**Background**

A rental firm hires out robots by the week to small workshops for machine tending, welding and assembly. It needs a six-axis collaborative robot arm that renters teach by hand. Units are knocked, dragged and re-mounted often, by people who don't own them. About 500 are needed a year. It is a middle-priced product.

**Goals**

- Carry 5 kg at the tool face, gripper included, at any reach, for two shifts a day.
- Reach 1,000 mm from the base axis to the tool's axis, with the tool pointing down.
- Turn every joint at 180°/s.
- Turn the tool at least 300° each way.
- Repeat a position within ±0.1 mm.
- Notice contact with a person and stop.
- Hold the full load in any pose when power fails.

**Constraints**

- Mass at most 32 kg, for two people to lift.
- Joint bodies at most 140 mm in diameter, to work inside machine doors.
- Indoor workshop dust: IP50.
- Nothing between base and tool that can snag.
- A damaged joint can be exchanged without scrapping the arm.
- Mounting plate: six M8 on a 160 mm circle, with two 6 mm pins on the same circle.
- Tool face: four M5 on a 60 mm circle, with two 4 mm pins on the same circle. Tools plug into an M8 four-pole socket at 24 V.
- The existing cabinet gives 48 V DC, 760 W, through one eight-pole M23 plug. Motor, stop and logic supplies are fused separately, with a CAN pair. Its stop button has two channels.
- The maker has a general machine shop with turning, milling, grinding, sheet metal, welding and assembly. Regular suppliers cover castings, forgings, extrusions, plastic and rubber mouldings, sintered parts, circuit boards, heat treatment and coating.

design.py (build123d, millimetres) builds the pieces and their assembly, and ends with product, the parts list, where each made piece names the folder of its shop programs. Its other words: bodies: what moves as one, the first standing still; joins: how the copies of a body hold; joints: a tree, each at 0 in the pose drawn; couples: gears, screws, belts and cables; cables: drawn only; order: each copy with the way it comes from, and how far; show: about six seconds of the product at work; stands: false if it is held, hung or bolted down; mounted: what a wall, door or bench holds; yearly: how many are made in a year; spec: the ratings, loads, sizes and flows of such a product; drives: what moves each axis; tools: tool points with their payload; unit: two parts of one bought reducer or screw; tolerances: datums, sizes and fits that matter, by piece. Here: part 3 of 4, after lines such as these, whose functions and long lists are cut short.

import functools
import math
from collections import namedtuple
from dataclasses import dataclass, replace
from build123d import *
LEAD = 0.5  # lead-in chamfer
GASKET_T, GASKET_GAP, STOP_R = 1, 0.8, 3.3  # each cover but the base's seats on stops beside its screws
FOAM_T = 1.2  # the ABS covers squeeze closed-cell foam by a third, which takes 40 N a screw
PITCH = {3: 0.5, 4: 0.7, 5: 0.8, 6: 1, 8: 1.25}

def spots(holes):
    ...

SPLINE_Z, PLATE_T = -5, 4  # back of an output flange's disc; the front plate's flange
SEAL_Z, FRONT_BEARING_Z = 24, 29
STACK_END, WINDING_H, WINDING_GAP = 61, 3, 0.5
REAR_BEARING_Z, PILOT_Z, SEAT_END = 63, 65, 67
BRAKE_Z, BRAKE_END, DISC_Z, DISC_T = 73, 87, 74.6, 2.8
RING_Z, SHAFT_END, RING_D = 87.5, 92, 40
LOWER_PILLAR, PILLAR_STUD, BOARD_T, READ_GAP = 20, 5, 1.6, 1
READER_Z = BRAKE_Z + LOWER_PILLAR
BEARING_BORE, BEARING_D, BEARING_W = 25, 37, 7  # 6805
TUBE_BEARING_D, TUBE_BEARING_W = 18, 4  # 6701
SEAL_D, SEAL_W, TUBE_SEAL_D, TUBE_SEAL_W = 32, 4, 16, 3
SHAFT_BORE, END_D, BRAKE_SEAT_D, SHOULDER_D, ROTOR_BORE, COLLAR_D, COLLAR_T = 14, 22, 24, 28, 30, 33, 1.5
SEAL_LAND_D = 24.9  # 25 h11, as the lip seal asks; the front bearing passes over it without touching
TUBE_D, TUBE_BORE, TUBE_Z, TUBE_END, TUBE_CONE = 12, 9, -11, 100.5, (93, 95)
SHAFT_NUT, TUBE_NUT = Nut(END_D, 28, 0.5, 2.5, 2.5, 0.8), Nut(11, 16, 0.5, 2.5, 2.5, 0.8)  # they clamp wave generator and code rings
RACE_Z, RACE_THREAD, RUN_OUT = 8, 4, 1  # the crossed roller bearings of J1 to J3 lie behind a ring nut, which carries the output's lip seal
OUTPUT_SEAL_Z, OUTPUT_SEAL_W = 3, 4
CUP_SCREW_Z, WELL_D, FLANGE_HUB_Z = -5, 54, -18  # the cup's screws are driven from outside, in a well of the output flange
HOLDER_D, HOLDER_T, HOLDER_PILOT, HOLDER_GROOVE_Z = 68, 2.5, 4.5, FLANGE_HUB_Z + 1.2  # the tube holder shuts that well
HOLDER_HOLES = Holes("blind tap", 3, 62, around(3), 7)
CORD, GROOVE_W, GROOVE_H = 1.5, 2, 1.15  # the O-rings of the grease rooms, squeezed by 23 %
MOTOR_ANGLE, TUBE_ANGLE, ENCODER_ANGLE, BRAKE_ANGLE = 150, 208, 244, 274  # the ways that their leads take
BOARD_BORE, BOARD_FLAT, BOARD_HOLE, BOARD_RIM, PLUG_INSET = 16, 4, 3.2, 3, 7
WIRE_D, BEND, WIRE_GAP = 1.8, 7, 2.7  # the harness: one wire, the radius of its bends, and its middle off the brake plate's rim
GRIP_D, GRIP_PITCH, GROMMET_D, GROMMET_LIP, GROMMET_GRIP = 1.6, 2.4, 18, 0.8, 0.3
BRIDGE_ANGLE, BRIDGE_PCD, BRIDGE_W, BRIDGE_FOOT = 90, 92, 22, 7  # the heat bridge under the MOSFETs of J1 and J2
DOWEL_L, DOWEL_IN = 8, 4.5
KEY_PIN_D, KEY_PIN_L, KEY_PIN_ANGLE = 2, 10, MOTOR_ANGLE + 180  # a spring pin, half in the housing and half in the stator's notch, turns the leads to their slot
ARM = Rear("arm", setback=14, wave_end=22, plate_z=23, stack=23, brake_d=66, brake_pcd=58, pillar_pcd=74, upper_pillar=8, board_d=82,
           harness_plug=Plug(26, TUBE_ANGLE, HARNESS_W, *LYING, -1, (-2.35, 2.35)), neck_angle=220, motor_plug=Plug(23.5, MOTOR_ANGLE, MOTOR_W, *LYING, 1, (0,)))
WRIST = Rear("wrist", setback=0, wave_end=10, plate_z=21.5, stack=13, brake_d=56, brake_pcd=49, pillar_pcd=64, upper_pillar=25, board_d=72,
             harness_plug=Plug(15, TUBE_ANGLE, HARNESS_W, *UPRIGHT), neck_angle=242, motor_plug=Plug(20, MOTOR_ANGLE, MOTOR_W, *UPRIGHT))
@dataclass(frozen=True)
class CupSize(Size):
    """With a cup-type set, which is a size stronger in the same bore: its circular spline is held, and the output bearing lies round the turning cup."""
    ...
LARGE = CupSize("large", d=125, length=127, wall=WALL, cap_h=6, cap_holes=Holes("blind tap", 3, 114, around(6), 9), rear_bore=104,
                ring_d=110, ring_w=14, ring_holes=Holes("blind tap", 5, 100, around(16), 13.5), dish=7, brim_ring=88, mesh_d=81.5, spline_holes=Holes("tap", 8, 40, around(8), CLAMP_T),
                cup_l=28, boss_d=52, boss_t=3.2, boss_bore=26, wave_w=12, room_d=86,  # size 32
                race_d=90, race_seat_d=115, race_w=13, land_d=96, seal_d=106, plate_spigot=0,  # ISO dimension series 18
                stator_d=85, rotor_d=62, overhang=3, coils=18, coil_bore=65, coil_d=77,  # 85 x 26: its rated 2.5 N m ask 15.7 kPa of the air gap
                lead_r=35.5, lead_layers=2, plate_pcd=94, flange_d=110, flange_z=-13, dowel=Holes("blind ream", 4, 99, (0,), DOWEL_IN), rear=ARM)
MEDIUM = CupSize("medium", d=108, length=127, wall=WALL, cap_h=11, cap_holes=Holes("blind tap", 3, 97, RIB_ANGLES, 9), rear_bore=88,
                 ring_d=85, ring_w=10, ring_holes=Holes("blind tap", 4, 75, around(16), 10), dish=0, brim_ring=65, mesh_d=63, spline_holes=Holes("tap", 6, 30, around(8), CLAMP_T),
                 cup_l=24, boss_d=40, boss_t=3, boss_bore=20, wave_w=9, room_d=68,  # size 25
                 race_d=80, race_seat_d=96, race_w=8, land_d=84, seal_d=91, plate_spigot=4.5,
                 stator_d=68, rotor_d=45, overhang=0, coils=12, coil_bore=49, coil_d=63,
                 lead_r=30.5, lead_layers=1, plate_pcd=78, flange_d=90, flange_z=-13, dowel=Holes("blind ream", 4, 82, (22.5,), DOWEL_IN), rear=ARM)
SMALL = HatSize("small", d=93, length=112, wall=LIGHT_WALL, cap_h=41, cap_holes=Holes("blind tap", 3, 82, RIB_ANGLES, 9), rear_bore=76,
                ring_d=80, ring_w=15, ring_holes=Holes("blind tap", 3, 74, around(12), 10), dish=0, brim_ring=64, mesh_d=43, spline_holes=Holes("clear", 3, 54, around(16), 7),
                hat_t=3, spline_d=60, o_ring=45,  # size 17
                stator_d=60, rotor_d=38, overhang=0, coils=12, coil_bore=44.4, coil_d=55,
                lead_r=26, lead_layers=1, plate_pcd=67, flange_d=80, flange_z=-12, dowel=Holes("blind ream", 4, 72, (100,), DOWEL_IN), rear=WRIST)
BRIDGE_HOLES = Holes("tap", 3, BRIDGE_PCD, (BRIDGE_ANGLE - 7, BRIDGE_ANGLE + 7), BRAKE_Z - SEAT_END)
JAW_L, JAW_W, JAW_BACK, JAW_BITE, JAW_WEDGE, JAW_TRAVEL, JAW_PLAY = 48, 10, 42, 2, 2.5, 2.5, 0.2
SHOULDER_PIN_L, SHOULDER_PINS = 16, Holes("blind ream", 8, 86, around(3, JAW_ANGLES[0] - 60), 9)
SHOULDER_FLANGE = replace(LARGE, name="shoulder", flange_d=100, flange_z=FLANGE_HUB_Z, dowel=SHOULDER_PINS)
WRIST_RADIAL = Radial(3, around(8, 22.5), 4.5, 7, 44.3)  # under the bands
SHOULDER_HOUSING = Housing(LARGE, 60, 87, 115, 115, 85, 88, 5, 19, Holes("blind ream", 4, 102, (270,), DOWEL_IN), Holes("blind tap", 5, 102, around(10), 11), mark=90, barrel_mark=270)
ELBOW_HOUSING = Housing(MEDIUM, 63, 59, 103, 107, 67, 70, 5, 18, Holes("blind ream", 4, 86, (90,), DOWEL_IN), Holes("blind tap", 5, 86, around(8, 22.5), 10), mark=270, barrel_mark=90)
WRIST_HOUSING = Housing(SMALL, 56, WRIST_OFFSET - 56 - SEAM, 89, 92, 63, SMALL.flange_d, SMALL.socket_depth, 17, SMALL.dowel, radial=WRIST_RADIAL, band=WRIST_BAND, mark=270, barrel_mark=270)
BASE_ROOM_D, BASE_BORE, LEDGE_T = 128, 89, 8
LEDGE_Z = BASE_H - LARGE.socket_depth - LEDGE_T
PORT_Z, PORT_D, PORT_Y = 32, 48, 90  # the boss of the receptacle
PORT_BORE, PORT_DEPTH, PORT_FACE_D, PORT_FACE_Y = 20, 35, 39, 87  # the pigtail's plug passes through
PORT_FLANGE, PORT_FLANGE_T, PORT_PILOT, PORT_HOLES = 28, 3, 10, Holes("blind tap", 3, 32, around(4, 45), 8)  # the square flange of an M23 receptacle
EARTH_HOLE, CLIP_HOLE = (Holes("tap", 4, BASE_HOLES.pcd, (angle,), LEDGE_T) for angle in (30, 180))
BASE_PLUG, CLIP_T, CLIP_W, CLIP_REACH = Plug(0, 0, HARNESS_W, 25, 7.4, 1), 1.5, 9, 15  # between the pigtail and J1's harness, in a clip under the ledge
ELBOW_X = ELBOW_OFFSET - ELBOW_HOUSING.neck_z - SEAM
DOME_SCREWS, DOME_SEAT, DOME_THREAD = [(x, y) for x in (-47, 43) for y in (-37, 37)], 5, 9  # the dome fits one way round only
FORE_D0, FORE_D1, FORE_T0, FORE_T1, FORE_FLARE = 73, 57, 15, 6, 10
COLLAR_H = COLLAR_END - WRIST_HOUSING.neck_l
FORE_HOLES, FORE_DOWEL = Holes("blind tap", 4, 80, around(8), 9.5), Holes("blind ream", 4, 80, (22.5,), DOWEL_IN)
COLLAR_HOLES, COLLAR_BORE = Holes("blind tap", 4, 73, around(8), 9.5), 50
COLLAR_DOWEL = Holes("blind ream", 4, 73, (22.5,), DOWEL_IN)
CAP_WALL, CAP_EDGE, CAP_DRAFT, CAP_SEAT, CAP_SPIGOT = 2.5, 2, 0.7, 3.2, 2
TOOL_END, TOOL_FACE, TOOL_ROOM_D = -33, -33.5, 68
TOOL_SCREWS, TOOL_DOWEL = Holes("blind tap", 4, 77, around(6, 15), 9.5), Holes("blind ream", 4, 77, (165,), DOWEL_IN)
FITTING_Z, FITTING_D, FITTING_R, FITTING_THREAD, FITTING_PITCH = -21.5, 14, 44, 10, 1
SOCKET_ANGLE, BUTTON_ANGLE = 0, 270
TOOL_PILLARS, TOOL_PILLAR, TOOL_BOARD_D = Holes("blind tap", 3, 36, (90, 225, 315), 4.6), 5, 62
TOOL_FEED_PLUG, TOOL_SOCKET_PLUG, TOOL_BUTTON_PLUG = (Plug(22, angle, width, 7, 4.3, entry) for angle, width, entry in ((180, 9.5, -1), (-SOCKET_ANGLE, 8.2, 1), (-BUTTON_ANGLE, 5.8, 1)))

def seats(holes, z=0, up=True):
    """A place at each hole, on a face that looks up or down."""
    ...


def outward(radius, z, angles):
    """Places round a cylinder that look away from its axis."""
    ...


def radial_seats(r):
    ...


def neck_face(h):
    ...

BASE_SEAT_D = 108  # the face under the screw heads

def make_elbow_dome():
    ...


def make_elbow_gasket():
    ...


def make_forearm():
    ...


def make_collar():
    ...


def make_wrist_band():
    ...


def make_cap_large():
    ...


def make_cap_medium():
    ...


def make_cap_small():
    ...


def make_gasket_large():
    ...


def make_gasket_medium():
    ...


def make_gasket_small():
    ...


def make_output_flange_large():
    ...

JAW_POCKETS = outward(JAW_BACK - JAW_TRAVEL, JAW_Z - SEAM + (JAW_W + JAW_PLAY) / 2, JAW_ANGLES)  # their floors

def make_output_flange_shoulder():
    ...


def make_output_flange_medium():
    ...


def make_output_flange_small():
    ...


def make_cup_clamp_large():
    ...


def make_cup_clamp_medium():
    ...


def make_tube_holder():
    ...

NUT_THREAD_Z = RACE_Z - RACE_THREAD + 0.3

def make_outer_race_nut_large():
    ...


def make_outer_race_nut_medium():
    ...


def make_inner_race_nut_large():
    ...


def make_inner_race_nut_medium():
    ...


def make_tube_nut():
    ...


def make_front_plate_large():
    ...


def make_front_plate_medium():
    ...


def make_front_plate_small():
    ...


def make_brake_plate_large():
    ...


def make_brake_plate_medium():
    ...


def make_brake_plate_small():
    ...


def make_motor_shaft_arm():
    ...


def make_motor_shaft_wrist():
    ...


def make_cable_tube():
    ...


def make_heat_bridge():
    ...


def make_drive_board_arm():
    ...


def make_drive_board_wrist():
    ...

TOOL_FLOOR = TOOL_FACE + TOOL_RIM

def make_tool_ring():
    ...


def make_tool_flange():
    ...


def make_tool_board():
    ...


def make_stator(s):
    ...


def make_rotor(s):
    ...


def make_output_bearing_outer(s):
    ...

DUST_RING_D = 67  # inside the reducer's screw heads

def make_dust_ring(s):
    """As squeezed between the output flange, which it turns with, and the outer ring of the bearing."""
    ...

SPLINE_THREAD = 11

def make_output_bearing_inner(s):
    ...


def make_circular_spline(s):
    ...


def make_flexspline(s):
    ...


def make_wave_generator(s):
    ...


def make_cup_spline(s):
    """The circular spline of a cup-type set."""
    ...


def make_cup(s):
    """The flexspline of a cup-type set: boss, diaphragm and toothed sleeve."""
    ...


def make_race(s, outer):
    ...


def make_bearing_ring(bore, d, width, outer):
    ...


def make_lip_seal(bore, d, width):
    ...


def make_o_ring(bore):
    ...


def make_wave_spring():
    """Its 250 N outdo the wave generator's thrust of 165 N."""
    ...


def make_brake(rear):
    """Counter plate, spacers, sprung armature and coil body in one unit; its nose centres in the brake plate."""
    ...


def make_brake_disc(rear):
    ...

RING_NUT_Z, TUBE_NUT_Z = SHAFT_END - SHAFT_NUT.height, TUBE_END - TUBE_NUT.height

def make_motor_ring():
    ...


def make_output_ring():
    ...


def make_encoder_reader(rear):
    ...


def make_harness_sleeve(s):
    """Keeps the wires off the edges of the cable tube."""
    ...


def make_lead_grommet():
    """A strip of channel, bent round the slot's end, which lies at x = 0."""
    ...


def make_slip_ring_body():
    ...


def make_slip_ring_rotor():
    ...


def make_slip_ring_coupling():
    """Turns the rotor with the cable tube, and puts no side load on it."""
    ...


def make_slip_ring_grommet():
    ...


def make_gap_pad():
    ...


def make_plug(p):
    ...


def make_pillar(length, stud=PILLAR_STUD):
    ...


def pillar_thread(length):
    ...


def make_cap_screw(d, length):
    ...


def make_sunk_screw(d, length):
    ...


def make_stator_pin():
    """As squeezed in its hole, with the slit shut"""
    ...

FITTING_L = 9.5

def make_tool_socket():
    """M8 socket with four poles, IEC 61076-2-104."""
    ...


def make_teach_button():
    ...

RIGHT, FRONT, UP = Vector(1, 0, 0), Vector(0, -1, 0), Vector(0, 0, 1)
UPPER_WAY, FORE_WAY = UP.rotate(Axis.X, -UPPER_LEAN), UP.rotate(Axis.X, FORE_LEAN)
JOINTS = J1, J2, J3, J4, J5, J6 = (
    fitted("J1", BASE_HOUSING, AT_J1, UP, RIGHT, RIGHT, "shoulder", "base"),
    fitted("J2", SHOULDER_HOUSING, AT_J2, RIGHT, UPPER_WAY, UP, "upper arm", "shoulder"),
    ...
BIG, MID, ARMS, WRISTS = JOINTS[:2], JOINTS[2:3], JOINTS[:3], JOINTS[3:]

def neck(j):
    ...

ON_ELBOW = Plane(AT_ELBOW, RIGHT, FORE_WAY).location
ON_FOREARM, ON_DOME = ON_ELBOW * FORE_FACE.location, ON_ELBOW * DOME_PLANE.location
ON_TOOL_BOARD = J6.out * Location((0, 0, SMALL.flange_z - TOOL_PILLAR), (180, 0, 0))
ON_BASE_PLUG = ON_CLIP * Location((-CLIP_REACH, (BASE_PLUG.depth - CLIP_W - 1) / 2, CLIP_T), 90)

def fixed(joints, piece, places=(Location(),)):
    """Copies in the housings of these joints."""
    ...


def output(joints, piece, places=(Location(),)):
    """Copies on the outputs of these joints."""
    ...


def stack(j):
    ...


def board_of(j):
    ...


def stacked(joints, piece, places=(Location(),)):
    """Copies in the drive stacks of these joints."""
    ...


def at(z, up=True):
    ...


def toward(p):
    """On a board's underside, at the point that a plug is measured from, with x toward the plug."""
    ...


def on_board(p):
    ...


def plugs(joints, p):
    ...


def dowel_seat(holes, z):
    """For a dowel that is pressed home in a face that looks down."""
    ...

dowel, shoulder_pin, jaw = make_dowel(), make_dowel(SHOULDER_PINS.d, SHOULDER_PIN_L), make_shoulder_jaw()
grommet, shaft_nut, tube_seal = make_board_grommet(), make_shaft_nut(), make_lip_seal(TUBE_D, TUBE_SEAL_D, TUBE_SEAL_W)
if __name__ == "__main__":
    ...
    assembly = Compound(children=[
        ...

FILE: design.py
        ON_DOME * Pos(0, 0, (GASKET_GAP - FOAM_T) / 2) * make_elbow_gasket(),  # Elbow gasket-1
        ON_DOME * make_elbow_dome(),  # Elbow dome-1
        *[ON_DOME * Pos(x, y, DOME_SEAT) * make_cap_screw(3, 12) for x, y in DOME_SCREWS],  # Dome screw
        ON_FOREARM * make_forearm(),  # Forearm-1
        *[ON_FOREARM * place * make_cap_screw(4, 16) for place in seats(FORE_HOLES, -LEDGE_T, up=False)],  # Forearm screw
        ON_FOREARM * dowel_seat(FORE_DOWEL, 0) * dowel,  # Forearm dowel-1
        neck(J4) * make_collar(),  # Collar-1
        *[neck(J4) * place * make_cap_screw(4, 14) for place in seats(COLLAR_HOLES, COLLAR_H)],  # Collar screw
        neck(J4) * seats(COLLAR_DOWEL, COLLAR_H - FORE_T1 - DOWEL_IN)[0] * dowel,  # Collar dowel-1
        neck(J4) * dowel_seat(SMALL.dowel, -SMALL.socket_depth) * dowel,  # Collar dowel-2
        *fixed(WRISTS, make_wrist_band(), [neck_face(WRIST_HOUSING).location]),  # Wrist band
        *[neck(j) * place * make_sunk_screw(3, 10) for j in WRISTS for place in radial_seats(WRIST_RADIAL)],  # Wrist screw
        *fixed(BIG, make_cap_large(), at(LARGE.length)),  # Cap large
        *fixed(BIG, make_gasket_large(), at(LARGE.length + (GASKET_GAP - GASKET_T) / 2)),  # Gasket large
        *fixed(BIG, make_sunk_screw(3, 12), seats(LARGE.cap_holes, LARGE.cap_top)),  # Cap screw large
        *stacked(BIG, make_front_plate_large()),  # Front plate large
        *stacked(BIG, make_brake_plate_large()),  # Brake plate large
        *stacked(BIG, make_cap_screw(3, 12), seats(LARGE.plate_holes, BRAKE_Z)),  # Plate screw
        *stacked(BIG, make_heat_bridge(), [Rot(0, 0, BRIDGE_ANGLE)]),  # Heat bridge
        *stacked(BIG, make_gap_pad(), [Rot(0, 0, BRIDGE_ANGLE)]),  # Gap pad
        *stacked(BIG, make_cap_screw(3, 12), seats(BRIDGE_HOLES, BRAKE_Z + BRIDGE_FOOT)),  # Bridge screw
        *stacked(BIG, make_stator(LARGE)),  # Stator large
        *stacked(BIG, make_rotor(LARGE)),  # Rotor large
        *stacked(BIG, make_wave_generator(LARGE)),  # Wave generator large
        *fixed(BIG, make_cup_spline(LARGE)),  # Circular spline large
        *fixed(BIG, make_cap_screw(5, 30), seats(LARGE.ring_holes, LARGE.ring_z, up=False)),  # Reducer screw large
        *stacked(BIG, make_o_ring(LARGE.brim_ring), at(LARGE.brim_groove_z + GROOVE_H / 2)),  # Brim O-ring large
        *fixed(BIG, dowel, seats(LARGE.plate_dowel, LARGE.gear_end)),  # Plate dowel
        *fixed(BIG, make_race(LARGE, True)),  # Output bearing outer large
        *fixed(BIG, make_outer_race_nut_large(), at(RACE_Z, up=False)),  # Outer race nut large
        *fixed(BIG, make_lip_seal(LARGE.land_d, LARGE.seal_d, OUTPUT_SEAL_W), at(OUTPUT_SEAL_Z + OUTPUT_SEAL_W, up=False)),  # Output seal large
        *fixed(BIG, make_o_ring(LARGE.race_seat_d - 2 * CORD), at(RACE_Z - GROOVE_W / 2)),  # Nut O-ring large

        *output(BIG, make_race(LARGE, False)),  # Output bearing inner large
        *output(BIG, make_inner_race_nut_large(), at(LARGE.race_end)),  # Inner race nut large
        J1.out * make_output_flange_large(),  # Output flange large-1
        J2.out * make_output_flange_shoulder(),  # Output flange shoulder-1
        *output(BIG, make_cup(LARGE)),  # Flexspline large
        *output(BIG, make_cup_clamp_large()),  # Cup clamp large
        *output(BIG, make_cap_screw(8, 20), seats(LARGE.spline_holes, CUP_SCREW_Z, up=False)),  # Spline screw large
        *fixed(MID, make_cap_medium(), at(MEDIUM.length)),  # Cap medium
        *fixed(MID, make_gasket_medium(), at(MEDIUM.length + (GASKET_GAP - GASKET_T) / 2)),  # Gasket medium
        *fixed(MID, make_sunk_screw(3, 16), seats(MEDIUM.cap_holes, MEDIUM.cap_top)),  # Cap screw medium
        *stacked(MID, make_front_plate_medium()),  # Front plate medium
        *stacked(MID, make_brake_plate_medium()),  # Brake plate medium
        *stacked(MID, make_cap_screw(3, 12), seats(MEDIUM.plate_holes, BRAKE_Z)),  # Plate screw
        *stacked(MID, make_stator(MEDIUM)),  # Stator medium
        *stacked(MID, make_rotor(MEDIUM)),  # Rotor medium
        *stacked(MID, make_wave_generator(MEDIUM)),  # Wave generator medium
        *fixed(MID, make_cup_spline(MEDIUM)),  # Circular spline medium
        *fixed(MID, make_cap_screw(4, 22), seats(MEDIUM.ring_holes, MEDIUM.ring_z, up=False)),  # Reducer screw medium
        *stacked(MID, make_o_ring(MEDIUM.brim_ring), at(MEDIUM.brim_groove_z + GROOVE_W / 2)),  # Brim O-ring medium
        *fixed(MID, dowel, seats(MEDIUM.plate_dowel, MEDIUM.gear_end)),  # Plate dowel
        *fixed(MID, make_race(MEDIUM, True)),  # Output bearing outer medium
        *fixed(MID, make_outer_race_nut_medium(), at(RACE_Z, up=False)),  # Outer race nut medium
        *fixed(MID, make_lip_seal(MEDIUM.land_d, MEDIUM.seal_d, OUTPUT_SEAL_W), at(OUTPUT_SEAL_Z + OUTPUT_SEAL_W, up=False)),  # Output seal medium
        *fixed(MID, make_o_ring(MEDIUM.race_seat_d - 2 * CORD), at(RACE_Z - GROOVE_W / 2)),  # Nut O-ring medium
        *output(MID, make_race(MEDIUM, False)),  # Output bearing inner medium
        *output(MID, make_inner_race_nut_medium(), at(MEDIUM.race_end)),  # Inner race nut medium
        *output(MID, make_output_flange_medium()),  # Output flange medium
        *output(MID, make_cup(MEDIUM)),  # Flexspline medium
        *output(MID, make_cup_clamp_medium()),  # Cup clamp medium
        *output(MID, make_cap_screw(6, 20), seats(MEDIUM.spline_holes, CUP_SCREW_Z, up=False)),  # Spline screw medium
        *output(ARMS, make_tube_holder()),  # Tube holder
        *output(ARMS, make_o_ring(WELL_D - 2 * CORD), at(HOLDER_GROOVE_Z + GROOVE_W / 2)),  # Holder O-ring
        *output(ARMS, make_cap_screw(3, 8), seats(HOLDER_HOLES, FLANGE_HUB_Z - HOLDER_T, up=False)),  # Holder screw
        *fixed(WRISTS, make_cap_small(), at(SMALL.length)),  # Cap small
        *fixed(WRISTS, make_gasket_small(), at(SMALL.length + (GASKET_GAP - FOAM_T) / 2)),  # Gasket small
        *fixed(WRISTS, make_cap_screw(3, 45), seats(SMALL.cap_holes, SMALL.cap_top - CAP_SEAT)),  # Cap screw small
        *stacked(WRISTS, make_front_plate_small()),  # Front plate small
        *stacked(WRISTS, make_brake_plate_small()),  # Brake plate small
        *stacked(WRISTS, make_cap_screw(3, 12), seats(SMALL.plate_holes, BRAKE_Z)),  # Plate screw
        *stacked(WRISTS, make_stator(SMALL)),  # Stator small
        *stacked(WRISTS, make_rotor(SMALL)),  # Rotor small
        *stacked(WRISTS, make_wave_generator(SMALL)),  # Wave generator small
        *fixed(WRISTS, make_flexspline(SMALL)),  # Flexspline small
        *fixed(WRISTS, make_output_bearing_outer(SMALL)),  # Output bearing outer small
        *fixed(WRISTS, make_cap_screw(3, 30), seats(SMALL.ring_holes, SMALL.ring_z, up=False)),  # Reducer screw small
        *output(WRISTS, make_output_bearing_inner(SMALL)),  # Output bearing inner small
        *output(WRISTS, make_circular_spline(SMALL)),  # Circular spline small
        *fixed(WRISTS, make_o_ring(SMALL.brim_ring), at(SMALL.gear_end + GROOVE_H / 2)),  # Brim O-ring small
        *output(WRISTS, make_o_ring(SMALL.o_ring), at(SPLINE_Z - GROOVE_H / 2)),  # O-ring small
        *output(WRISTS, make_dust_ring(SMALL)),  # Dust ring small
        *output((J4, J5), make_output_flange_small()),  # Output flange small
        *output(WRISTS, make_cap_screw(3, 25), seats(SMALL.spline_holes, SMALL.flange_z, up=False)),  # Spline screw small
        *stacked(BIG, make_brake(ARM)),  # Brake arm
        *stacked(BIG, make_brake_disc(ARM)),  # Brake disc arm
        *stacked(MID, make_brake(ARM)),  # Brake medium
        *stacked(MID, make_brake_disc(ARM)),  # Brake disc medium
        *stacked(ARMS, make_cap_screw(3, 16), seats(ARM.brake_holes, BRAKE_END - 3)),  # Brake screw
        *stacked(ARMS, make_pillar(LOWER_PILLAR), seats(ARM.pillar_holes, BRAKE_Z)),  # Lower pillar
        *stacked(ARMS, make_encoder_reader(ARM)),  # Encoder reader arm
        *stacked(ARMS, make_pillar(ARM.upper_pillar), seats(ARM.pillar_holes, READER_Z + BOARD_T)),  # Upper pillar arm
        *stacked(ARMS, make_drive_board_arm(), at(ARM.board_z)),  # Drive board arm
        *stacked(ARMS, make_cap_screw(3, 6), seats(ARM.pillar_holes, ARM.board_z + BOARD_T)),  # Board screw
        *stacked(WRISTS, make_brake(WRIST)),  # Brake wrist
        *stacked(WRISTS, make_brake_disc(WRIST)),  # Brake disc wrist
        *stacked(WRISTS, make_cap_screw(3, 16), seats(WRIST.brake_holes, BRAKE_END - 3)),  # Brake screw
        *stacked(WRISTS, make_pillar(LOWER_PILLAR), seats(WRIST.pillar_holes, BRAKE_Z)),  # Lower pillar
        *stacked(WRISTS, make_encoder_reader(WRIST)),  # Encoder reader wrist
        *stacked(WRISTS, make_pillar(WRIST.upper_pillar), seats(WRIST.pillar_holes, READER_Z + BOARD_T)),  # Upper pillar wrist
        *stacked(WRISTS, make_drive_board_wrist(), at(WRIST.board_z)),  # Drive board wrist
        *stacked(WRISTS, make_cap_screw(3, 6), seats(WRIST.pillar_holes, WRIST.board_z + BOARD_T)),  # Board screw
        *stacked(ARMS, make_motor_shaft_arm()),  # Motor shaft arm
        *stacked(WRISTS, make_motor_shaft_wrist()),  # Motor shaft wrist
        *stacked(JOINTS, make_bearing_ring(BEARING_BORE, BEARING_D, BEARING_W, False), at(FRONT_BEARING_Z) + at(REAR_BEARING_Z)),  # Shaft bearing inner
        *stacked(JOINTS, make_bearing_ring(BEARING_BORE, BEARING_D, BEARING_W, True), at(FRONT_BEARING_Z) + at(REAR_BEARING_Z)),  # Shaft bearing outer
        *stacked(JOINTS, make_wave_spring(), at(REAR_BEARING_Z + BEARING_W)),  # Wave spring
        *stacked(JOINTS, make_lip_seal(SEAL_LAND_D, SEAL_D, SEAL_W), at(SEAL_Z)),  # Shaft seal
        *[stack(j) * Pos(0, 0, j.size.rear.tube_seal_z) * tube_seal for j in JOINTS],  # Tube seal
        *[stack(j) * place * shaft_nut for j in JOINTS for place in at(j.size.rear.wave_z, up=False) + at(RING_NUT_Z)],  # Shaft nut
        *stacked(JOINTS, make_motor_ring()),  # Motor encoder ring
        *stacked(JOINTS, make_bearing_ring(TUBE_D, TUBE_BEARING_D, TUBE_BEARING_W, True), at(SHAFT_END - TUBE_BEARING_W)),  # Tube bearing outer
        *stacked(JOINTS, make_bearing_ring(TUBE_D, TUBE_BEARING_D, TUBE_BEARING_W, False), at(SHAFT_END - TUBE_BEARING_W)),  # Tube bearing inner
        *stacked(JOINTS, make_cable_tube()),  # Cable tube
        *stacked(ARMS, make_harness_sleeve(LARGE)),  # Harness sleeve arm
        *stacked(WRISTS, make_harness_sleeve(SMALL)),  # Harness sleeve wrist
        *[stack(j) * seats(j.size.key_pin, SEAT_END)[0] * make_stator_pin() for j in JOINTS],  # Stator pin
        *[stack(j) * Rot(0, 0, MOTOR_ANGLE) * Pos(j.size.rear.slot_x, 0) * make_lead_grommet() for j in JOINTS],  # Lead grommet
        *[board_of(j) * toward(j.size.rear.neck_plug) * grommet for j in JOINTS],  # Board grommet
        *[board_of(j) * toward(j.size.rear.harness_plug) * grommet for j in JOINTS[:5]],  # Board grommet
        ON_TOOL_BOARD * toward(TOOL_FEED_PLUG) * grommet,  # Board grommet-12
        board_of(J6) * make_slip_ring_grommet(),  # Slip ring grommet-1
        stack(J6) * make_slip_ring_body(),  # Slip ring body-1
        stack(J6) * make_slip_ring_rotor(),  # Slip ring rotor-1
        stack(J6) * make_slip_ring_coupling(),  # Slip ring coupling-1
        *stacked(JOINTS, make_tube_nut(), at(TUBE_NUT_Z)),  # Tube nut
        *stacked(JOINTS, make_output_ring()),  # Output encoder ring
        *[j.out * dowel_seat(j.size.dowel, j.size.flange_z) * dowel for j in (J1, J3, J4, J5)],  # Flange dowel
        J6.out * dowel_seat(TOOL_DOWEL, TOOL_FLOOR) * dowel,  # Flange dowel-5
        *plugs(ARMS, ARM.harness_plug),  # Tube harness connector arm
        *plugs(ARMS, ARM.neck_plug),  # Neck harness connector arm
        *plugs(ARMS, ARM.motor_plug),  # Phase connector arm
        *plugs(WRISTS, WRIST.harness_plug),  # Tube harness connector wrist
        *plugs(WRISTS, WRIST.neck_plug),  # Neck harness connector wrist
        *plugs(WRISTS, WRIST.motor_plug),  # Phase connector wrist
        *[*plugs(ARMS, ARM.encoder_plug), *plugs(WRISTS, WRIST.encoder_plug)],  # Feedback connector
        *[*plugs(ARMS, ARM.brake_plug), *plugs(WRISTS, WRIST.brake_plug)],  # Brake connector
        J6.out * make_tool_ring(),  # Tool ring-1
        J6.out * make_tool_flange(),  # Tool flange-1
        *output([J6], make_sunk_screw(4, 12), seats(TOOL_SCREWS, TOOL_FACE, up=False)),  # Tool flange screw
        J6.out * outward(FITTING_R, FITTING_Z, [SOCKET_ANGLE])[0] * make_tool_socket(),  # Tool socket-1
        J6.out * outward(FITTING_R, FITTING_Z, [BUTTON_ANGLE])[0] * make_teach_button(),  # Teach button-1
        *output([J6], make_pillar(TOOL_PILLAR, 4), seats(TOOL_PILLARS, SMALL.flange_z, up=False)),  # Tool pillar
        ON_TOOL_BOARD * make_tool_board(),  # Tool board-1
        *output([J6], make_cap_screw(3, 5), seats(TOOL_PILLARS, SMALL.flange_z - TOOL_PILLAR - BOARD_T, up=False)),  # Tool board screw
        ON_TOOL_BOARD * on_board(TOOL_FEED_PLUG) * make_plug(TOOL_FEED_PLUG),  # Feed connector-1
        ON_TOOL_BOARD * on_board(TOOL_SOCKET_PLUG) * make_plug(TOOL_SOCKET_PLUG),  # Tool connector-1
        ON_TOOL_BOARD * on_board(TOOL_BUTTON_PLUG) * make_plug(TOOL_BUTTON_PLUG),  # Teach connector-1
    ])

# ================================================================ the product
RED, BLACK, STEEL, DARK = "#e81e22 paint", "#161616 paint", "zinc steel", "blackened steel"
CAST, BAR, STRONG = "aluminium A356", "aluminium 6061-T6", "aluminium 7075-T6"


def made(material, finish, *names, **more):
    return {name: {"folder": name.lower().replace(" ", "_"), "material": material, "finish": finish, **more} for name in names}


def bought(what, finish, grams, material="steel", **more):
    return {"bought": what, "finish": finish, "material": material, "grams": grams, **more}


def thread(male, d, z0, z1, x=0, y=0, pitch=None):
    return {"male": male, "d": d, "pitch": pitch or PITCH[d], "from": [x, y, z0], "to": [x, y, z1]}


def pillar(length, stud=PILLAR_STUD):
    return bought(f"hexagon spacer M3 x {length}, male-female", "brass", round(0.17 * length, 1), "brass",
                  threads=[thread(True, 3, 0, -stud), thread(False, 3, length, length - pillar_thread(length))])


def connector(what, grams, finish="black plastic"):
    return bought(what + ", keyed header with plug", finish, grams, "PA6")


TOOL_CONNECTORS = {"Feed connector": 5, "Tool connector": 4, "Teach connector": 2}  # poles
tool_plugs = [f"{name}-1" for name in TOOL_CONNECTORS]
pieces = {
    **made(CAST, BLACK, "Base"),
    **made(CAST, RED, "Base housing", "Shoulder housing", "Elbow housing", "Wrist housing", "Upper arm", "Elbow", "Forearm"),
    **made(BAR, BLACK, "Cap large", "Cap medium", "Collar", "Tool ring"),
    **made("ABS", "#161616 plastic", "Cap small", "Elbow dome"),
    **made("rubber NBR", "black rubber", "Elbow band", "Wrist band", "Gasket large", "Gasket medium", "Board grommet", "Base gasket", "Arm foot cuff", "Arm head cuff", "Collar cuff"),
    **made("foam", "black rubber", "Elbow gasket", "Gasket small"),
    **made("aluminium 5052-H32", "aluminium", "Base cover"),
    **made(STRONG, "aluminium", "Tool flange", "Output flange large", "Output flange shoulder", "Output flange medium", "Output flange small"),
    **made("aluminium 6063-T6", "aluminium", "Heat bridge"),
    **made(BAR, "aluminium", "Tube holder", *[f"{plate} plate {s.name}" for plate in ("Front", "Brake") for s in (LARGE, MEDIUM, SMALL)]),
    **made("alloy steel 42CrMo4", "steel", "Motor shaft arm", "Motor shaft wrist", "Cup clamp large", "Cup clamp medium", "Cable tube"),
    **made("alloy steel 42CrMo4", DARK, "Shoulder jaw", "Shaft nut", "Tube nut", *[f"{race} race nut {s.name}" for race in ("Outer", "Inner") for s in (LARGE, MEDIUM)]),
    **made("FR4", "green plastic", "Drive board arm", "Drive board wrist", "Tool board"),
    # Blackened cap screws are class 12.9, countersunk screws 10.9. Ring nuts and all screws but the earth screw go in with a threadlocker that can be undone.
    # At the ABS covers it is of a kind that is safe on ABS, and the screws take 0.1 N m.
    **{name: {"bought": what, "finish": finish} for name, what, finish in (
        ("Cover screw", "ISO4762 M3x8", STEEL), ("Base screw", "ISO4762 M4x16", DARK), ("Earth screw", "ISO4762 M4x8", STEEL),
        ("Shoulder screw", "ISO10642 M5x16", RED), ("Arm foot screw", "ISO4762 M5x16", STEEL), ("Arm head screw", "ISO4762 M5x30", STEEL),
        ("Elbow screw", "ISO4762 M4x16", DARK), ("Dome screw", "ISO4762 M3x12", DARK), ("Forearm screw", "ISO4762 M4x16", DARK),
        ("Collar screw", "ISO4762 M4x14", STEEL), ("Wrist screw", "ISO10642 M3x10", DARK), ("Tool flange screw", "ISO10642 M4x12", STEEL),
        ("Reducer screw large", "ISO4762 M5x30", DARK), ("Reducer screw medium", "ISO4762 M4x22", DARK), ("Reducer screw small", "ISO4762 M3x30", DARK),
        ("Spline screw large", "ISO4762 M8x20", DARK), ("Spline screw medium", "ISO4762 M6x20", DARK), ("Spline screw small", "ISO4762 M3x25", DARK),
        ("Cap screw large", "ISO10642 M3x12", DARK), ("Cap screw medium", "ISO10642 M3x16", DARK), ("Cap screw small", "ISO4762 M3x45", STEEL),
        ("Plate screw", "ISO4762 M3x12", DARK), ("Brake screw", "ISO4762 M3x16", DARK), ("Board screw", "ISO4762 M3x6", STEEL),
        ("Bridge screw", "ISO4762 M3x12", DARK), ("Tool board screw", "ISO4762 M3x5", STEEL), ("Holder screw", "ISO4762 M3x8", DARK),
        ("Receptacle screw", "ISO4762 M3x10", STEEL), ("Clip screw", "ISO4762 M4x8", STEEL), ("Shoulder pin", f"ISO2338 {SHOULDER_PINS.d}x{SHOULDER_PIN_L}", "steel"),
        *[(f"{place} dowel", f"ISO2338 4x{DOWEL_L}", "steel") for place in ("Flange", "Plate", "Arm", "Forearm", "Collar")])},
    "Shaft bearing inner": {"bought": "BEARING 6805"},
    "Shaft bearing outer": {"bought": "BEARING 6805"},
    "Tube bearing inner": bought("ball bearing 6701-2RS, 12 x 18 x 4", "steel", 1),
    "Tube bearing outer": bought("ball bearing 6701-2RS, 12 x 18 x 4", "steel", 2),
    "Wave spring": bought("nested wave spring washer for a bearing of 37, three turns, 250 N", "steel", 2, "spring steel", flexible=True),
    "Shaft seal": bought("rotary lip seal 25 x 32 x 4", "black rubber", 2, "rubber NBR"),
    "Tube seal": bought("rotary lip seal 12 x 16 x 3", "black rubber", 1, "rubber NBR"),
    "Harness sleeve arm": bought("silicone sleeving 8.2 x 9.2, cut to 130", "white plastic", 2, "silicone"),
    "Harness sleeve wrist": bought("silicone sleeving 8.2 x 9.2, cut to 115", "white plastic", 2, "silicone"),
    "Holder O-ring": {"bought": f"ORING {WELL_D - 2 * CORD:g}x{CORD}", "material": "rubber NBR"},
    "Lead grommet": bought("grommet strip for an edge of 3.5, cut to 31", "black rubber", 0.2, "silicone"),
    "Stator pin": bought(f"spring pin ISO 8752 {KEY_PIN_D} x {KEY_PIN_L}", DARK, 0.2, "spring steel"),
    **{f"Slip ring {part}": bought("capsule slip ring 12.5 mm, 4 circuits of 2 A, 240 V, gold on gold, with leads", "black plastic", grams, "PC") for part, grams in (("body", 5), ("rotor", 1))},
    "Slip ring coupling": bought("silicone tubing 4.5 x 8.5, cut to 15", "white plastic", 0.7, "silicone"),
    "Slip ring grommet": bought("open grommet, bore 12, for a hole of 16 in a panel of 1.6", "black rubber", 0.5, "rubber NBR"),
    "Gap pad": bought("self-adhesive thermal gap pad 19 x 22 x 2, 3 W/m K, insulating", "blue plastic", 2.2, "silicone"),
    "Lock washer": bought("serrated lock washer DIN 6798 A 4.3", STEEL, 0.2),
    "Motor encoder ring": bought("magnetic code ring 22 x 40, 17 bit", DARK, 14),
    "Output encoder ring": bought("magnetic code ring 12 x 40, 19 bit, hub bored to order", DARK, 14),
    "Lower pillar": pillar(LOWER_PILLAR),
    "Tool pillar": pillar(TOOL_PILLAR, 4),
    "Feedback connector": connector("JST GH connector, 8 poles", 1, "white plastic"),
    "Brake connector": connector("JST PH connector, 2 poles", 1, "white plastic"),
    **{name: connector(f"JST GH connector, {poles} poles, side entry", 1, "white plastic") for name, poles in TOOL_CONNECTORS.items()},
    "Receptacle": bought("M23 panel connector, square flange 28, 4 power poles of 30 A and 4 signal poles, with crimped pigtail", "chrome", 55, "brass"),
    "Base connector": bought("Micro-Fit+ connector, 8 poles, 13 A a contact, wire to wire, keyed and latched pair", "black plastic", 5, "PA6"),
    "Connector clip": bought("nylon cable clip for 16 x 7, M4", "white plastic", 1, "PA6"),
    "Earth lug": bought("ring terminal M4, 1.5 mm2", "zinc steel", 1, "copper"),
    "Tool socket": bought("M8 panel socket, 4 poles, 24 V", "chrome", 7, "brass", threads=[thread(True, FITTING_THREAD, 0, -FITTING_L, pitch=FITTING_PITCH)]),
    "Teach button": bought("push button, 10 mm, momentary", "chrome", 7, "brass", threads=[thread(True, FITTING_THREAD, 0, -FITTING_L, pitch=FITTING_PITCH)]),
}
GEAR_PARTS, RACES = ("Circular spline", "Flexspline", "Wave generator"), ("Output bearing outer", "Output bearing inner")
for s, roles, what, weights in (
        (LARGE, GEAR_PARTS, "strain wave reducer, cup type component set, high torque, size 32, 100:1", (450, 130, 330)),
        (LARGE, RACES, "crossed roller bearing 90 x 115 x 13, preloaded, C 17 kN, C0 47 kN", (200, 200)),
        (MEDIUM, GEAR_PARTS, "strain wave reducer, cup type component set, high torque, size 25, 100:1", (190, 70, 160)),
        (MEDIUM, RACES, "crossed roller bearing 80 x 96 x 8, sealed, preloaded, C 6.4 kN, C0 11 kN", (60, 60)),
        (SMALL, GEAR_PARTS + RACES, "strain wave reducer, hat type, high torque, size 17, 100:1, with crossed roller bearing", (85, 60, 75, 220, 130))):
    for role, grams in zip(roles, weights):
        pieces[f"{role} {s.name}"] = bought(what, "steel", grams)
pieces["Output bearing inner small"]["threads"] = [thread(False, SMALL.spline_holes.d, SMALL.ring_z, SMALL.ring_z + SPLINE_THREAD, x, y) for x, y in spots(SMALL.spline_holes)]
pieces["O-ring small"] = {"bought": f"ORING {SMALL.o_ring}x{CORD}", "material": "rubber NBR"}
pieces["Dust ring small"] = bought(f"closed-cell foam ring {SMALL.spline_d} x {DUST_RING_D} x 5, self-adhesive, with a PTFE face", "black rubber", 0.4, "foam")
for s, torque, rpm, motor_grams in ((LARGE, 2.5, 3000, (490, 275)), (MEDIUM, 1.2, 3000, (340, 125)), (SMALL, 0.5, 3030, (160, 40))):
    for role, finish, grams in zip(("Stator", "Rotor"), ("copper", DARK), motor_grams):
        pieces[f"{role} {s.name}"] = bought(f"frameless brushless motor {s.stator_d} x {s.stack} mm, 48 V, {torque} N m, {rpm} rpm", finish, grams)
    pieces[f"Brim O-ring {s.name}"] = {"bought": f"ORING {s.brim_ring}x{CORD}", "material": "rubber NBR"}
for name, rear, torque, watts, grams in (("arm", ARM, 2.5, 8, 260), ("medium", ARM, 1.2, 8, 260), ("wrist", WRIST, 0.6, 5, 160)):
    for role, finish, weight in (("Brake", STEEL, grams), ("Brake disc", "dark grey plastic", grams // 12)):
        pieces[f"{role} {name}"] = bought(f"spring-applied disc brake {rear.brake_d} mm, {torque} N m, 48 V {watts} W", finish, weight)
for rear, stance in ((ARM, "right-angle"), (WRIST, "upright")):
    for role, poles in (("Tube harness", 8), ("Neck harness", 8), ("Phase", 6)):
        pieces[f"{role} connector {rear.name}"] = connector(f"Micro-Fit+ connector, {poles} poles, 13 A a contact, to 16 AWG, {stance}", poles / 2)
    pieces[f"Encoder reader {rear.name}"] = bought(f"dual absolute encoder read head, 3.3 V, on a {rear.pillar_pcd} circle", "green plastic", 9, "FR4")
    pieces[f"Upper pillar {rear.name}"] = pillar(rear.upper_pillar)
    pieces[f"Motor shaft {rear.name}"]["threads"] = [thread(True, END_D, *span, pitch=SHAFT_NUT.pitch) for span in ((rear.nose_z, rear.wave_z + LEAD), (SHAFT_END, RING_NUT_Z - LEAD))]
pieces["Cable tube"]["threads"] = [thread(True, TUBE_NUT.bore, TUBE_END, TUBE_NUT_Z - 1, pitch=TUBE_NUT.pitch)]
for name, n in (("Shaft nut", SHAFT_NUT), ("Tube nut", TUBE_NUT), ("Inner race nut large", LARGE.inner_nut), ("Inner race nut medium", MEDIUM.inner_nut)):
    pieces[name]["threads"] = [thread(False, n.bore, 0, n.height, pitch=n.pitch)]
for s, housings in ((LARGE, ("Base housing", "Shoulder housing")), (MEDIUM, ("Elbow housing",))):
    pieces[f"Output seal {s.name}"] = bought(f"rotary lip seal {s.land_d} x {s.seal_d} x {OUTPUT_SEAL_W}, thin section", "black rubber", 6, "rubber NBR")
    pieces[f"Nut O-ring {s.name}"] = {"bought": f"ORING {s.race_seat_d - 2 * CORD:g}x{CORD}", "material": "rubber NBR"}
    pieces[f"Outer race nut {s.name}"]["threads"] = [thread(True, s.outer_nut.d, NUT_THREAD_Z, s.outer_nut.height, pitch=s.outer_nut.pitch)]
    for name in housings:
        pieces[name]["threads"] = [thread(False, s.outer_nut.d, 0, RACE_THREAD, pitch=s.outer_nut.pitch)]
for s in (LARGE, SHOULDER_FLANGE, MEDIUM):
    pieces[f"Output flange {s.name}"]["threads"] = [thread(True, s.race_d, s.race_end + s.inner_nut.height, s.race_end - 1, pitch=s.inner_nut.pitch)]


def numbered(name, count, first=0):
    return [f"{name}-{first + k + 1}" for k in range(count)]


def several(j, role, count):
    """The copies that have this role in joint j."""
    kinds = ((role, JOINTS), (f"{role} {j.size.name}", [k for k in JOINTS if k.size is j.size]), (f"{role} {j.size.rear.name}", [k for k in JOINTS if k.size.rear is j.size.rear]))
    name, sharing = next(kind for kind in kinds if kind[0] in pieces)
    return numbered(name, count, [k.name for k in sharing].index(j.name) * count)


def one(j, role):
    if role == "Housing":
        return dict(zip([k.name for k in JOINTS], ["Base housing-1", "Shoulder housing-1", "Elbow housing-1", *numbered("Wrist housing", 3)]))[j.name]
    if role == "Tube grommet":
        return dict(zip([k.name for k in JOINTS], [*numbered("Board grommet", 5, len(JOINTS)), "Slip ring grommet-1"]))[j.name]
    return {("J2", "Output flange"): "Output flange shoulder-1", ("J6", "Output flange"): "Tool ring-1"}.get((j.name, role)) or several(j, role, 1)[0]


def flange_pins(j):
    return numbered("Shoulder pin", len(SHOULDER_PINS.angles)) if j is J2 else numbered("Flange dowel", 1, [k.name for k in JOINTS if k is not J2].index(j.name))


CONNECTORS = ("Tube harness connector", "Neck harness connector", "Phase connector", "Feedback connector", "Brake connector")
bodies = {
    "base": ["Base-1", "Base gasket-1", "Base cover-1", "Receptacle-1", "Earth lug-1", "Lock washer-1", "Earth screw-1", *numbered("Cover screw", 6), *numbered("Base screw", 12),
             *numbered("Receptacle screw", 4), "Base connector-1", "Connector clip-1", "Clip screw-1"],
    "shoulder": [*numbered("Shoulder screw", 6), *numbered("Shoulder jaw", 3)],
    "upper arm": ["Upper arm-1", "Arm foot cuff-1", "Arm head cuff-1", *numbered("Arm foot screw", 10), *numbered("Arm head screw", 8), *numbered("Arm dowel", 2)],
    "forearm": ["Elbow-1", "Elbow band-1", "Elbow gasket-1", "Elbow dome-1", "Forearm-1", "Forearm dowel-1", "Collar cuff-1", "Collar-1", *numbered("Collar dowel", 2),
                *numbered("Elbow screw", 8), *numbered("Dome screw", 4), *numbered("Forearm screw", 8), *numbered("Collar screw", 8)],
    "wrist 1": [],
    "wrist 2": ["Slip ring body-1"],
    "tool": ["Tool flange-1", "Tool socket-1", "Teach button-1", "Tool board-1", "Board grommet-12", *numbered("Tool flange screw", 6), *numbered("Tool pillar", 3),
             *numbered("Tool board screw", 3), *tool_plugs, "Slip ring rotor-1", "Slip ring coupling-1"],
}
joins = [["Arm dowel-1", "Upper arm-1", "press"], ["Arm dowel-2", "Upper arm-1", "press"], ["Forearm dowel-1", "Forearm-1", "press"],
         ["Collar dowel-1", "Collar-1", "press"], ["Collar dowel-2", "Collar-1", "press"], *[[plug, "Tool board-1", "solder"] for plug in tool_plugs],
         ["Arm foot cuff-1", "Upper arm-1", "press"], ["Arm head cuff-1", "Upper arm-1", "press"], ["Collar cuff-1", "Forearm-1", "press"],
         ["Connector clip-1", "Base connector-1", "clamp"], ["Slip ring body-1", "Slip ring grommet-1", "press"],
         ["Slip ring coupling-1", "Slip ring rotor-1", "press"], ["Slip ring coupling-1", one(J6, "Harness sleeve"), "press"]]
for k, j in enumerate(WRISTS):
    bodies[j.link] += [f"Wrist band-{k + 1}", *numbered("Wrist screw", 8, 8 * k)]
for j in BIG:
    bodies[j.link] += [one(j, "Heat bridge"), one(j, "Gap pad"), *several(j, "Bridge screw", 2)]
    joins.append([one(j, "Gap pad"), one(j, "Heat bridge"), "glue"])
for j in ARMS:
    bodies[j.link] += [one(j, role) for role in ("Circular spline", "Outer race nut", "Output seal", "Nut O-ring", "Plate dowel")]
    bodies[j.out_link] += [*(one(j, role) for role in ("Flexspline", "Inner race nut", "Cup clamp", "Tube holder", "Holder O-ring")), *several(j, "Holder screw", 3)]
    joins += [[one(j, "Cable tube"), one(j, "Tube holder"), "glue"], [one(j, "Plate dowel"), one(j, "Front plate"), "press"], [one(j, "Output seal"), one(j, "Outer race nut"), "press"]]
for j in WRISTS:
    bodies[j.link].append(one(j, "Flexspline"))
    bodies[j.out_link] += [one(j, "Circular spline"), one(j, "O-ring"), one(j, "Dust ring")]
    joins += [[one(j, "Cable tube"), one(j, "Output flange"), "glue"], [one(j, "Dust ring"), one(j, "Output flange"), "glue"]]
for j in JOINTS:
    inner, outer = several(j, "Shaft bearing inner", 2), several(j, "Shaft bearing outer", 2)
    bodies[j.link] += [*(one(j, role) for role in ("Housing", "Stator", "Front plate", "Shaft seal", "Output bearing outer", "Brake plate", "Wave spring", "Brake",
                                                   "Brim O-ring", "Stator pin", "Lead grommet", "Encoder reader", "Drive board", "Board grommet", "Tube grommet", "Gasket", "Cap", *CONNECTORS)),
                       *outer, *several(j, "Reducer screw", len(j.size.ring_holes.angles)), *several(j, "Plate screw", 4), *several(j, "Cap screw", len(j.size.cap_holes.angles)),
                       *(copy for role in ("Brake screw", "Lower pillar", "Upper pillar", "Board screw") for copy in several(j, role, 3))]
    bodies[j.out_link] += [*(one(j, role) for role in ("Output flange", "Output bearing inner", "Cable tube", "Tube bearing inner", "Harness sleeve",
                                                       "Output encoder ring", "Tube nut")), *flange_pins(j), *several(j, "Spline screw", len(j.size.spline_holes.angles))]
    bodies[f"{j.name} rotor"] = [*(one(j, role) for role in ("Motor shaft", "Rotor", "Wave generator", "Tube seal", "Brake disc", "Motor encoder ring", "Tube bearing outer")),
                                 *several(j, "Shaft nut", 2), *inner]
    joins += [[one(j, a), one(j, b), how] for a, b, how in (
        ("Stator", "Housing", "glue"), ("Rotor", "Motor shaft", "glue"), ("Shaft seal", "Front plate", "press"), ("Tube seal", "Motor shaft", "press"),
        ("Stator pin", "Housing", "press"), ("Lead grommet", "Brake plate", "press"), ("Tube bearing outer", "Motor shaft", "press"), ("Tube bearing inner", "Cable tube", "press"),
        *((plug, "Drive board", "solder") for plug in CONNECTORS))]
    joins += [*([race, one(j, "Motor shaft"), "press"] for race in inner), [one(j, "Harness sleeve"), one(j, "Cable tube"), "press"],
              *([pin, one(j, "Output flange"), "press"] for pin in flange_pins(j))]


def put(copies, way, travel=160):
    return {"put": [copies] if isinstance(copies, str) else list(copies), "from": list(way), "travel": travel}


def group(name, first, *steps):
    return {"group": name, "steps": [{"put": [first]}, *steps]}


def way_of(place):
    return place.z_axis.direction


def joint_steps(j):
    """One joint, built and run in on the bench; it comes apart in the reverse order.
    The magnetised rotor slides into the stator on the bench's guide mandrel, which stands in the brake plate's bore and fills the shaft's until the front plate is home.
    The motor's leads are laid into the brake plate's slot from the side, with their plug on, and stay in sight as the plate seats."""
    def front(*roles):
        return put([one(j, role) for role in roles], -j.axis)

    def rear(*roles):
        return put([one(j, role) for role in roles], j.axis)

    front_bearing, rear_bearing = zip(several(j, "Shaft bearing inner", 2), several(j, "Shaft bearing outer", 2))
    cooling = [rear("Heat bridge"), put(several(j, "Bridge screw", 2), j.axis), rear("Gap pad")] if j.size is LARGE else []
    wave_nut, code_nut = several(j, "Shaft nut", 2)
    ring_screws, spline_screws = several(j, "Reducer screw", len(j.size.ring_holes.angles)), several(j, "Spline screw", len(j.size.spline_holes.angles))
    tube = [rear("Cable tube"), rear("Harness sleeve")]
    slip_ring = [put("Slip ring coupling-1", j.axis), put(["Slip ring body-1", "Slip ring rotor-1"], j.axis)] if j is J6 else []
    if isinstance(j.size, CupSize):
        # The round cup is meshed with the circular spline on the bench. The wave generator enters last: the pair slides over it, piloted by the spline's seat,
        # while the shaft is turned slowly, and a dial on the bare cup shows that the mesh is central. Two guide studs in the clamp then lead the flange on,
        # its bearing piloted by the housing, and the outer nut, which is captive on it, screws it home.
        aside = [group(f"{j.name} cup", one(j, "Flexspline"), rear("Cup clamp"), rear("Circular spline")),
                 group(f"{j.name} seal nut", one(j, "Outer race nut"), rear("Output seal"), rear("Nut O-ring")),
                 group(f"{j.name} tube", one(j, "Tube holder"), rear("Holder O-ring"), *tube)]
        on_plate = [rear("Brim O-ring"), rear("Plate dowel")]
        on_flange = [put(f"@{j.name} seal nut", j.axis), rear(*RACES), rear("Inner race nut")]
        gearing = [front("Wave generator"), put(wave_nut, -j.axis), put(f"@{j.name} cup", -j.axis), put(ring_screws, -j.axis), put(f"@{j.name} flange", -j.axis),
                   put(spline_screws, -j.axis), put(f"@{j.name} tube", -j.axis), put(several(j, "Holder screw", 3), -j.axis)]
    else:
        aside, on_plate, on_flange = [], [front("Brim O-ring")], [rear("O-ring"), rear("Dust ring"), *tube]
        gearing = [front(*RACES, *GEAR_PARTS), put(ring_screws, -j.axis), put(wave_nut, -j.axis), put(f"@{j.name} flange", -j.axis), put(spline_screws, -j.axis)]
    return [
        *aside,
        group(f"{j.name} shaft", one(j, "Motor shaft"), rear("Rotor"), put(front_bearing, -j.axis), put(rear_bearing, j.axis), front("Tube seal")),
        group(f"{j.name} front plate", one(j, "Front plate"), rear("Shaft seal"), *on_plate),
        group(f"{j.name} flange", one(j, "Output flange"), *on_flange, put(flange_pins(j), -j.axis)),
        group(f"{j.name} brake plate", one(j, "Brake plate"), put(one(j, "Lead grommet"), way_of(j.place * outward(1, 0, [MOTOR_ANGLE])[0]), 40)),
        group(f"{j.name} board", one(j, "Drive board"), rear(*CONNECTORS), rear("Tube grommet")),
        group(j.name, one(j, "Housing"), rear("Stator pin"), front("Stator"), put(f"@{j.name} brake plate", j.axis), put(several(j, "Plate screw", 4), j.axis), front("Wave spring"),
              put(f"@{j.name} shaft", -j.axis), put(f"@{j.name} front plate", -j.axis), *gearing,
              rear("Brake", "Brake disc"), put(several(j, "Brake screw", 3), j.axis), rear("Tube bearing inner", "Tube bearing outer"), rear("Motor encoder ring"), put(code_nut, j.axis),
              put(several(j, "Lower pillar", 3), j.axis), rear("Encoder reader"), put(several(j, "Upper pillar", 3), j.axis), rear("Output encoder ring"), rear("Tube nut"),
              *cooling, put(f"@{j.name} board", j.axis), put(several(j, "Board screw", 3), j.axis), *slip_ring)]


def radial_steps(j, screws):
    return [put(screw, way_of(neck(j) * place), 20) for screw, place in zip(screws, radial_seats(j.housing.radial))]

def shoulder_steps():
    """J2 stands flange up, its jaws pushed back in their pockets, and J1's neck is lowered onto the pins. To part them, the slackened screws push the jaws back."""
    ways = dict(zip(numbered("Shoulder jaw", 3), (way_of(J2.out * pocket) for pocket in JAW_POCKETS)))
    return [*(put(copy, way, 20) for copy, way in ways.items()), {**put("@J1", -RIGHT, 40), "aside": {copy: list(-way * JAW_TRAVEL) for copy, way in ways.items()}},
            *radial_steps(J1, numbered("Shoulder screw", 6))]


def flange_steps(j, name, holes, lift):
    """Screws beside an arm's tube are brought in from the side, then driven along it."""
    return [{"put": [f"{name}-{k + 1}"], "path": [list(way_of(neck(j)) * lift), list(way_of(neck(j) * place) * 160)]} for k, place in enumerate(outward(1, 0, holes.angles))]


def wrist_steps(k, j):
    return [put(f"@{j.name}", -way_of(neck(j)), 40), *radial_steps(j, numbered("Wrist screw", 8, 8 * k)), {"put": [f"Wrist band-{k + 1}"], "in_place": "opened"}]


def cap_steps(j):
    """The neck harness, drawn up through the board with its plug on, is seated by its grommet and plugged in; the joint is shut."""
    return [put(one(j, "Board grommet"), j.axis, 60), put(one(j, "Gasket"), j.axis, 60), put(one(j, "Cap"), j.axis, 60),
            put(several(j, "Cap screw", len(j.size.cap_holes.angles)), j.axis, 60)]


order = [
    *(step for j in JOINTS for step in joint_steps(j)),
    group("shoulder", "@J2", *shoulder_steps()),
    group("base connector", "Base connector-1", put("Connector clip-1", FRONT, 20)),
    # The receptacle is wired on the bench: its pigtail's plug and its earth lug go in through the port ahead of it.
    group("foot", "Base-1", put("Receptacle-1", -FRONT, 30), put(numbered("Receptacle screw", 4), -FRONT, 30), put("@shoulder", UP, 40), put(numbered("Base screw", 12), -UP),
          put("Earth lug-1", -UP), put("Lock washer-1", -UP), put("Earth screw-1", -UP), put("@base connector", -UP), put("Clip screw-1", -UP),
          put("Base gasket-1", -UP, 20), put("Base cover-1", -UP, 20), put(numbered("Cover screw", 6), -UP, 20)),
    group("arm", "Upper arm-1", put("Arm dowel-1", -UPPER_WAY, 20), put("Arm dowel-2", UPPER_WAY, 20)),
    group("elbow", "Elbow-1", put("Elbow band-1", RIGHT, 30)),
    group("collar", "Collar-1", put("Collar dowel-1", -FORE_WAY, 20), put("Collar dowel-2", FORE_WAY, 20)),
    group("fore", "Forearm-1", put("Forearm dowel-1", -FORE_WAY, 20), put("@collar", FORE_WAY, 30), *flange_steps(J4, "Collar screw", COLLAR_HOLES, 30)),
    group("tool board", "Tool board-1", put(tool_plugs, -UP, 20), put("Board grommet-12", -UP, 20)),
    {"put": ["@foot"]},
    put("@arm", UPPER_WAY, 30), *flange_steps(J2, "Arm foot screw", SHOULDER_HOUSING.holes, 60),
    put("@J3", UPPER_WAY, 30), *flange_steps(J3, "Arm head screw", ELBOW_HOUSING.holes, 45),
    put("@elbow", -RIGHT, 40), put(numbered("Elbow screw", 8), -RIGHT, 200),
    put("@fore", FORE_WAY, 30), put(numbered("Forearm screw", 8), -FORE_WAY, 170),
    *({"put": [name], "in_place": "opened"} for name in ("Arm foot cuff-1", "Arm head cuff-1", "Collar cuff-1")),
    *(step for k, j in enumerate(WRISTS) for step in wrist_steps(k, j)),
    put("Tool socket-1", FRONT, 25), put("Teach button-1", -RIGHT, 25), put(numbered("Tool pillar", 3), -UP, 40), put("@tool board", -UP, 40),
    put(numbered("Tool board screw", 3), -UP, 40), put("Tool flange-1", -UP, 30), put(numbered("Tool flange screw", 6), -UP, 30),
    *(step for j in JOINTS for step in cap_steps(j)),
    put("Elbow gasket-1", way_of(ON_DOME), 30), put("Elbow dome-1", way_of(ON_DOME), 30), put(numbered("Dome screw", 4), way_of(ON_DOME), 60),
]

# ---------------------------------------------------------------- wiring
OUT, IN, RISE, FALL = (1, 0), (-1, 0), (0, 1), (0, -1)
# How a run of wires lies: the pitch of its columns, and of its layers.
PACKED, GRIPPED, IN_HARNESS_PLUG, IN_MOTOR_PLUG = (1.9, 1.9), (GRIP_PITCH, GRIP_PITCH), (4.5, 3), (3, 3)
RIBBON_T, RIBBON_BEND = 0.9, 3
Node = namedtuple("Node", "link point way side lay")  # of a run of wires; side points across its columns


def nodes(link, place, *stations, lay=PACKED):
    """Stations (x, z, way) in the x-z plane of a place."""
    plane = Plane(place)
    return [Node(link, plane.from_local_coords((x, 0, z)), (plane.x_dir * way[0] + plane.z_dir * way[1]).normalized(), plane.y_dir, lay) for x, z, way in stations]


def back(run):
    return [node._replace(way=-node.way) for node in reversed(run)]


def twist(first, second):
    """Two runs, joined by a length that takes up the lesser turn between them."""
    return [*first, *(node._replace(side=-node.side) if first[-1].side.dot(second[0].side) < 0 else node for node in second)]


def arch(x0, x1, z, bend=BEND):
    """Up at x0, over, and down at x1."""
    way = OUT if x1 > x0 else IN
    top = [(x0 + way[0] * bend, z + bend, way), (x1 - way[0] * bend, z + bend, way)] if abs(x1 - x0) > 2 * bend + 1 else [((x0 + x1) / 2, z + abs(x1 - x0) / 2, way)]
    return [(x0, z, RISE), *top, (x1, z, FALL)]


def into_plug(p, x, bend=BEND):
    """Stations of wires that rise past a board at x and end in a plug."""
    middle, lip = BOARD_T + p.height / 2, BOARD_T + GROMMET_LIP
    if p.entry > 0:
        return [(x, middle - bend, RISE), (p.r + p.depth / 2, middle, IN)]
    if p.entry < 0:
        return [(x, lip, RISE), (x + bend, lip + bend, OUT), (p.r - p.depth / 2, middle, OUT)]
    return arch(x, p.r, BOARD_T + p.height, bend)


def through_grommet(link, board, p, lay=IN_HARNESS_PLUG):
    """From under a board, through its grommet and into a plug."""
    *over, end = into_plug(p, 0)
    upright = [] if p.entry else [(0, BOARD_T + GROMMET_LIP, RISE)]
    return [*nodes(link, board * toward(p), (0, -GROMMET_LIP, RISE), *upright, *over, lay=GRIPPED), *nodes(link, board * toward(p), end, lay=lay)]


def neck_run(j):
    """From the neck's axis up past brake plate and brake, and through the board."""
    rear, x = j.size.rear, j.size.plate_d / 2 + WIRE_GAP
    z, beside_brake = max(j.housing.neck_z, j.size.floor_z + WIRE_GAP) - rear.setback, max(rear.brake_d / 2 + 5.5, x - 9)
    climb = nodes(j.link, stack(j), (x + BEND, z, IN), (x, z + BEND, RISE), (x, BRAKE_Z - 2, RISE), (beside_brake, BRAKE_END - 3, (rear.neck_plug.x - x, 20)))
    return twist(climb, through_grommet(j.link, board_of(j), rear.neck_plug))


def through_tube(j, run):
    """From j's board down its cable tube, where the wires twist with the joint, and on into a run that begins on the tube's axis."""
    p = j.size.rear.harness_plug
    return twist([*back(through_grommet(j.link, board_of(j), p)), *nodes(j.link, stack(j) * toward(p), (0, SHAFT_END, FALL))], run)


def wires(run, d, *layers):
    """Each layer is a row of finishes."""
    def spot(node, column, layer):
        return node.point + node.side * node.lay[0] * column + node.side.cross(node.way) * node.lay[1] * layer

    return [{"d": d, "finish": finish, "through": [[node.link, list(spot(node, k - (len(row) - 1) / 2, n - (len(layers) - 1) / 2)), list(node.way)] for node in run]}
            for n, row in enumerate(layers) for k, finish in enumerate(row)]


def joint_leads(j):
    rear, layers, lead_r = j.size.rear, j.size.lead_layers, j.size.lead_r
    rim = rear.board_d / 2 + 1.5
    edge, reader_z = rear.board_d / 2 - BOARD_FLAT + 1.5 + layers, READER_Z + BOARD_T + 1.5

    def lead(p, x, bend, *stations, lay=PACKED):
        """From a plug over to x, and on through stations in the stack."""
        *over, end = into_plug(p, x, bend)
        place = board_of(j) * toward(p)
        return [*back([*nodes(j.link, place, *over), *nodes(j.link, place, end, lay=lay)]), *nodes(j.link, stack(j) * toward(p), *stations)]

    through_slot = (edge, READER_Z + 2, FALL), (lead_r, BRAKE_Z + 2, FALL), (lead_r, j.size.motor_end + WINDING_H, FALL)
    phases = wires(lead(rear.motor_plug, edge, BEND, *through_slot, lay=IN_MOTOR_PLUG), WIRE_D, *[PHASES] * layers)
    beside, down = rear.brake_plug.r + 2 * RIBBON_BEND, min(rim, j.size.cap_holes.pcd / 2 - 2 * STOP_R)  # they stay inside the cap's spigot and the gasket
    past_board = (rim, rear.board_z + BOARD_T, FALL), (down, rear.board_z - rear.upper_pillar / 4, FALL)
    coil = lead(rear.brake_plug, beside, RIBBON_BEND, *past_board, (rear.brake_d / 2 - 1.5, BRAKE_END, (-1, -2)))
    feedback = lead(rear.encoder_plug, beside, RIBBON_BEND, *past_board, (down, reader_z + RIBBON_BEND, FALL), (down - RIBBON_BEND, reader_z, IN), (RING_D / 2 + 9, reader_z, IN))
    return [*phases, *wires(coil, RIBBON_T, ["white plastic"]), *wires(feedback, RIBBON_T, ["grey plastic"])]


PORT_END, LOOP_R = PORT_FACE_Y - PORT_PILOT, 18  # J1's harness hangs in a loop under its tube
TOOL_WIRE_Z = BOARD_T + TOOL_FEED_PLUG.height / 2
FITTING_BACK = (FITTING_R - FITTING_L, SMALL.flange_z - TOOL_PILLAR - FITTING_Z, OUT)
PHASES = ("yellow plastic", "blue plastic", "brown plastic")
HARNESS = (("red plastic", "violet plastic", "black plastic"), ("red plastic", "orange plastic", "black plastic"))  # motor rail, CAN pair, 0 V; motor rail, logic and stop rails, 0 V
plug_x, plug_z = BASE_PLUG.depth / 2, BASE_PLUG.height / 2
base_loop = twist(nodes("base", Rot(0, 0, CLIP_HOLE.angles[0] + 30), (0, LEDGE_Z, FALL), (0, 2 * LOOP_R, FALL), (LOOP_R, LOOP_R, OUT)),
                  [*nodes("base", ON_BASE_PLUG, (-plug_x - LOOP_R, plug_z + LOOP_R, FALL)), *nodes("base", ON_BASE_PLUG, (-plug_x, plug_z, OUT), lay=IN_HARNESS_PLUG)])
pigtail = twist(nodes("base", ON_BASE_PLUG, (plug_x, plug_z, OUT), lay=IN_HARNESS_PLUG), nodes("base", Rot(0, 0, 90), (BASE_SEAT_D / 2, PORT_Z, OUT), (PORT_END, PORT_Z, OUT)))
sections = [
    pigtail,
    through_tube(J1, base_loop),
    through_tube(J2, twist(nodes("shoulder", J2.out, (0, FLANGE_HUB_Z + HOLDER_PILOT, FALL)), neck_run(J1))),
    twist(back(neck_run(J2)), neck_run(J3)),
    twist(through_tube(J3, nodes("forearm", ON_ELBOW, (ELBOW_X - 20, 0, IN), (35, 0, IN), (0, 35, RISE))), neck_run(J4)),
    through_tube(J4, neck_run(J5)),
    through_tube(J5, neck_run(J6)),
]
# J6 makes two turns, so no wire twists in it: the slip ring's fixed leads end in the tube harness connector, and its rotor's leads turn with tube and tool board.
*over_board, in_plug = into_plug(WRIST.harness_plug, 0)
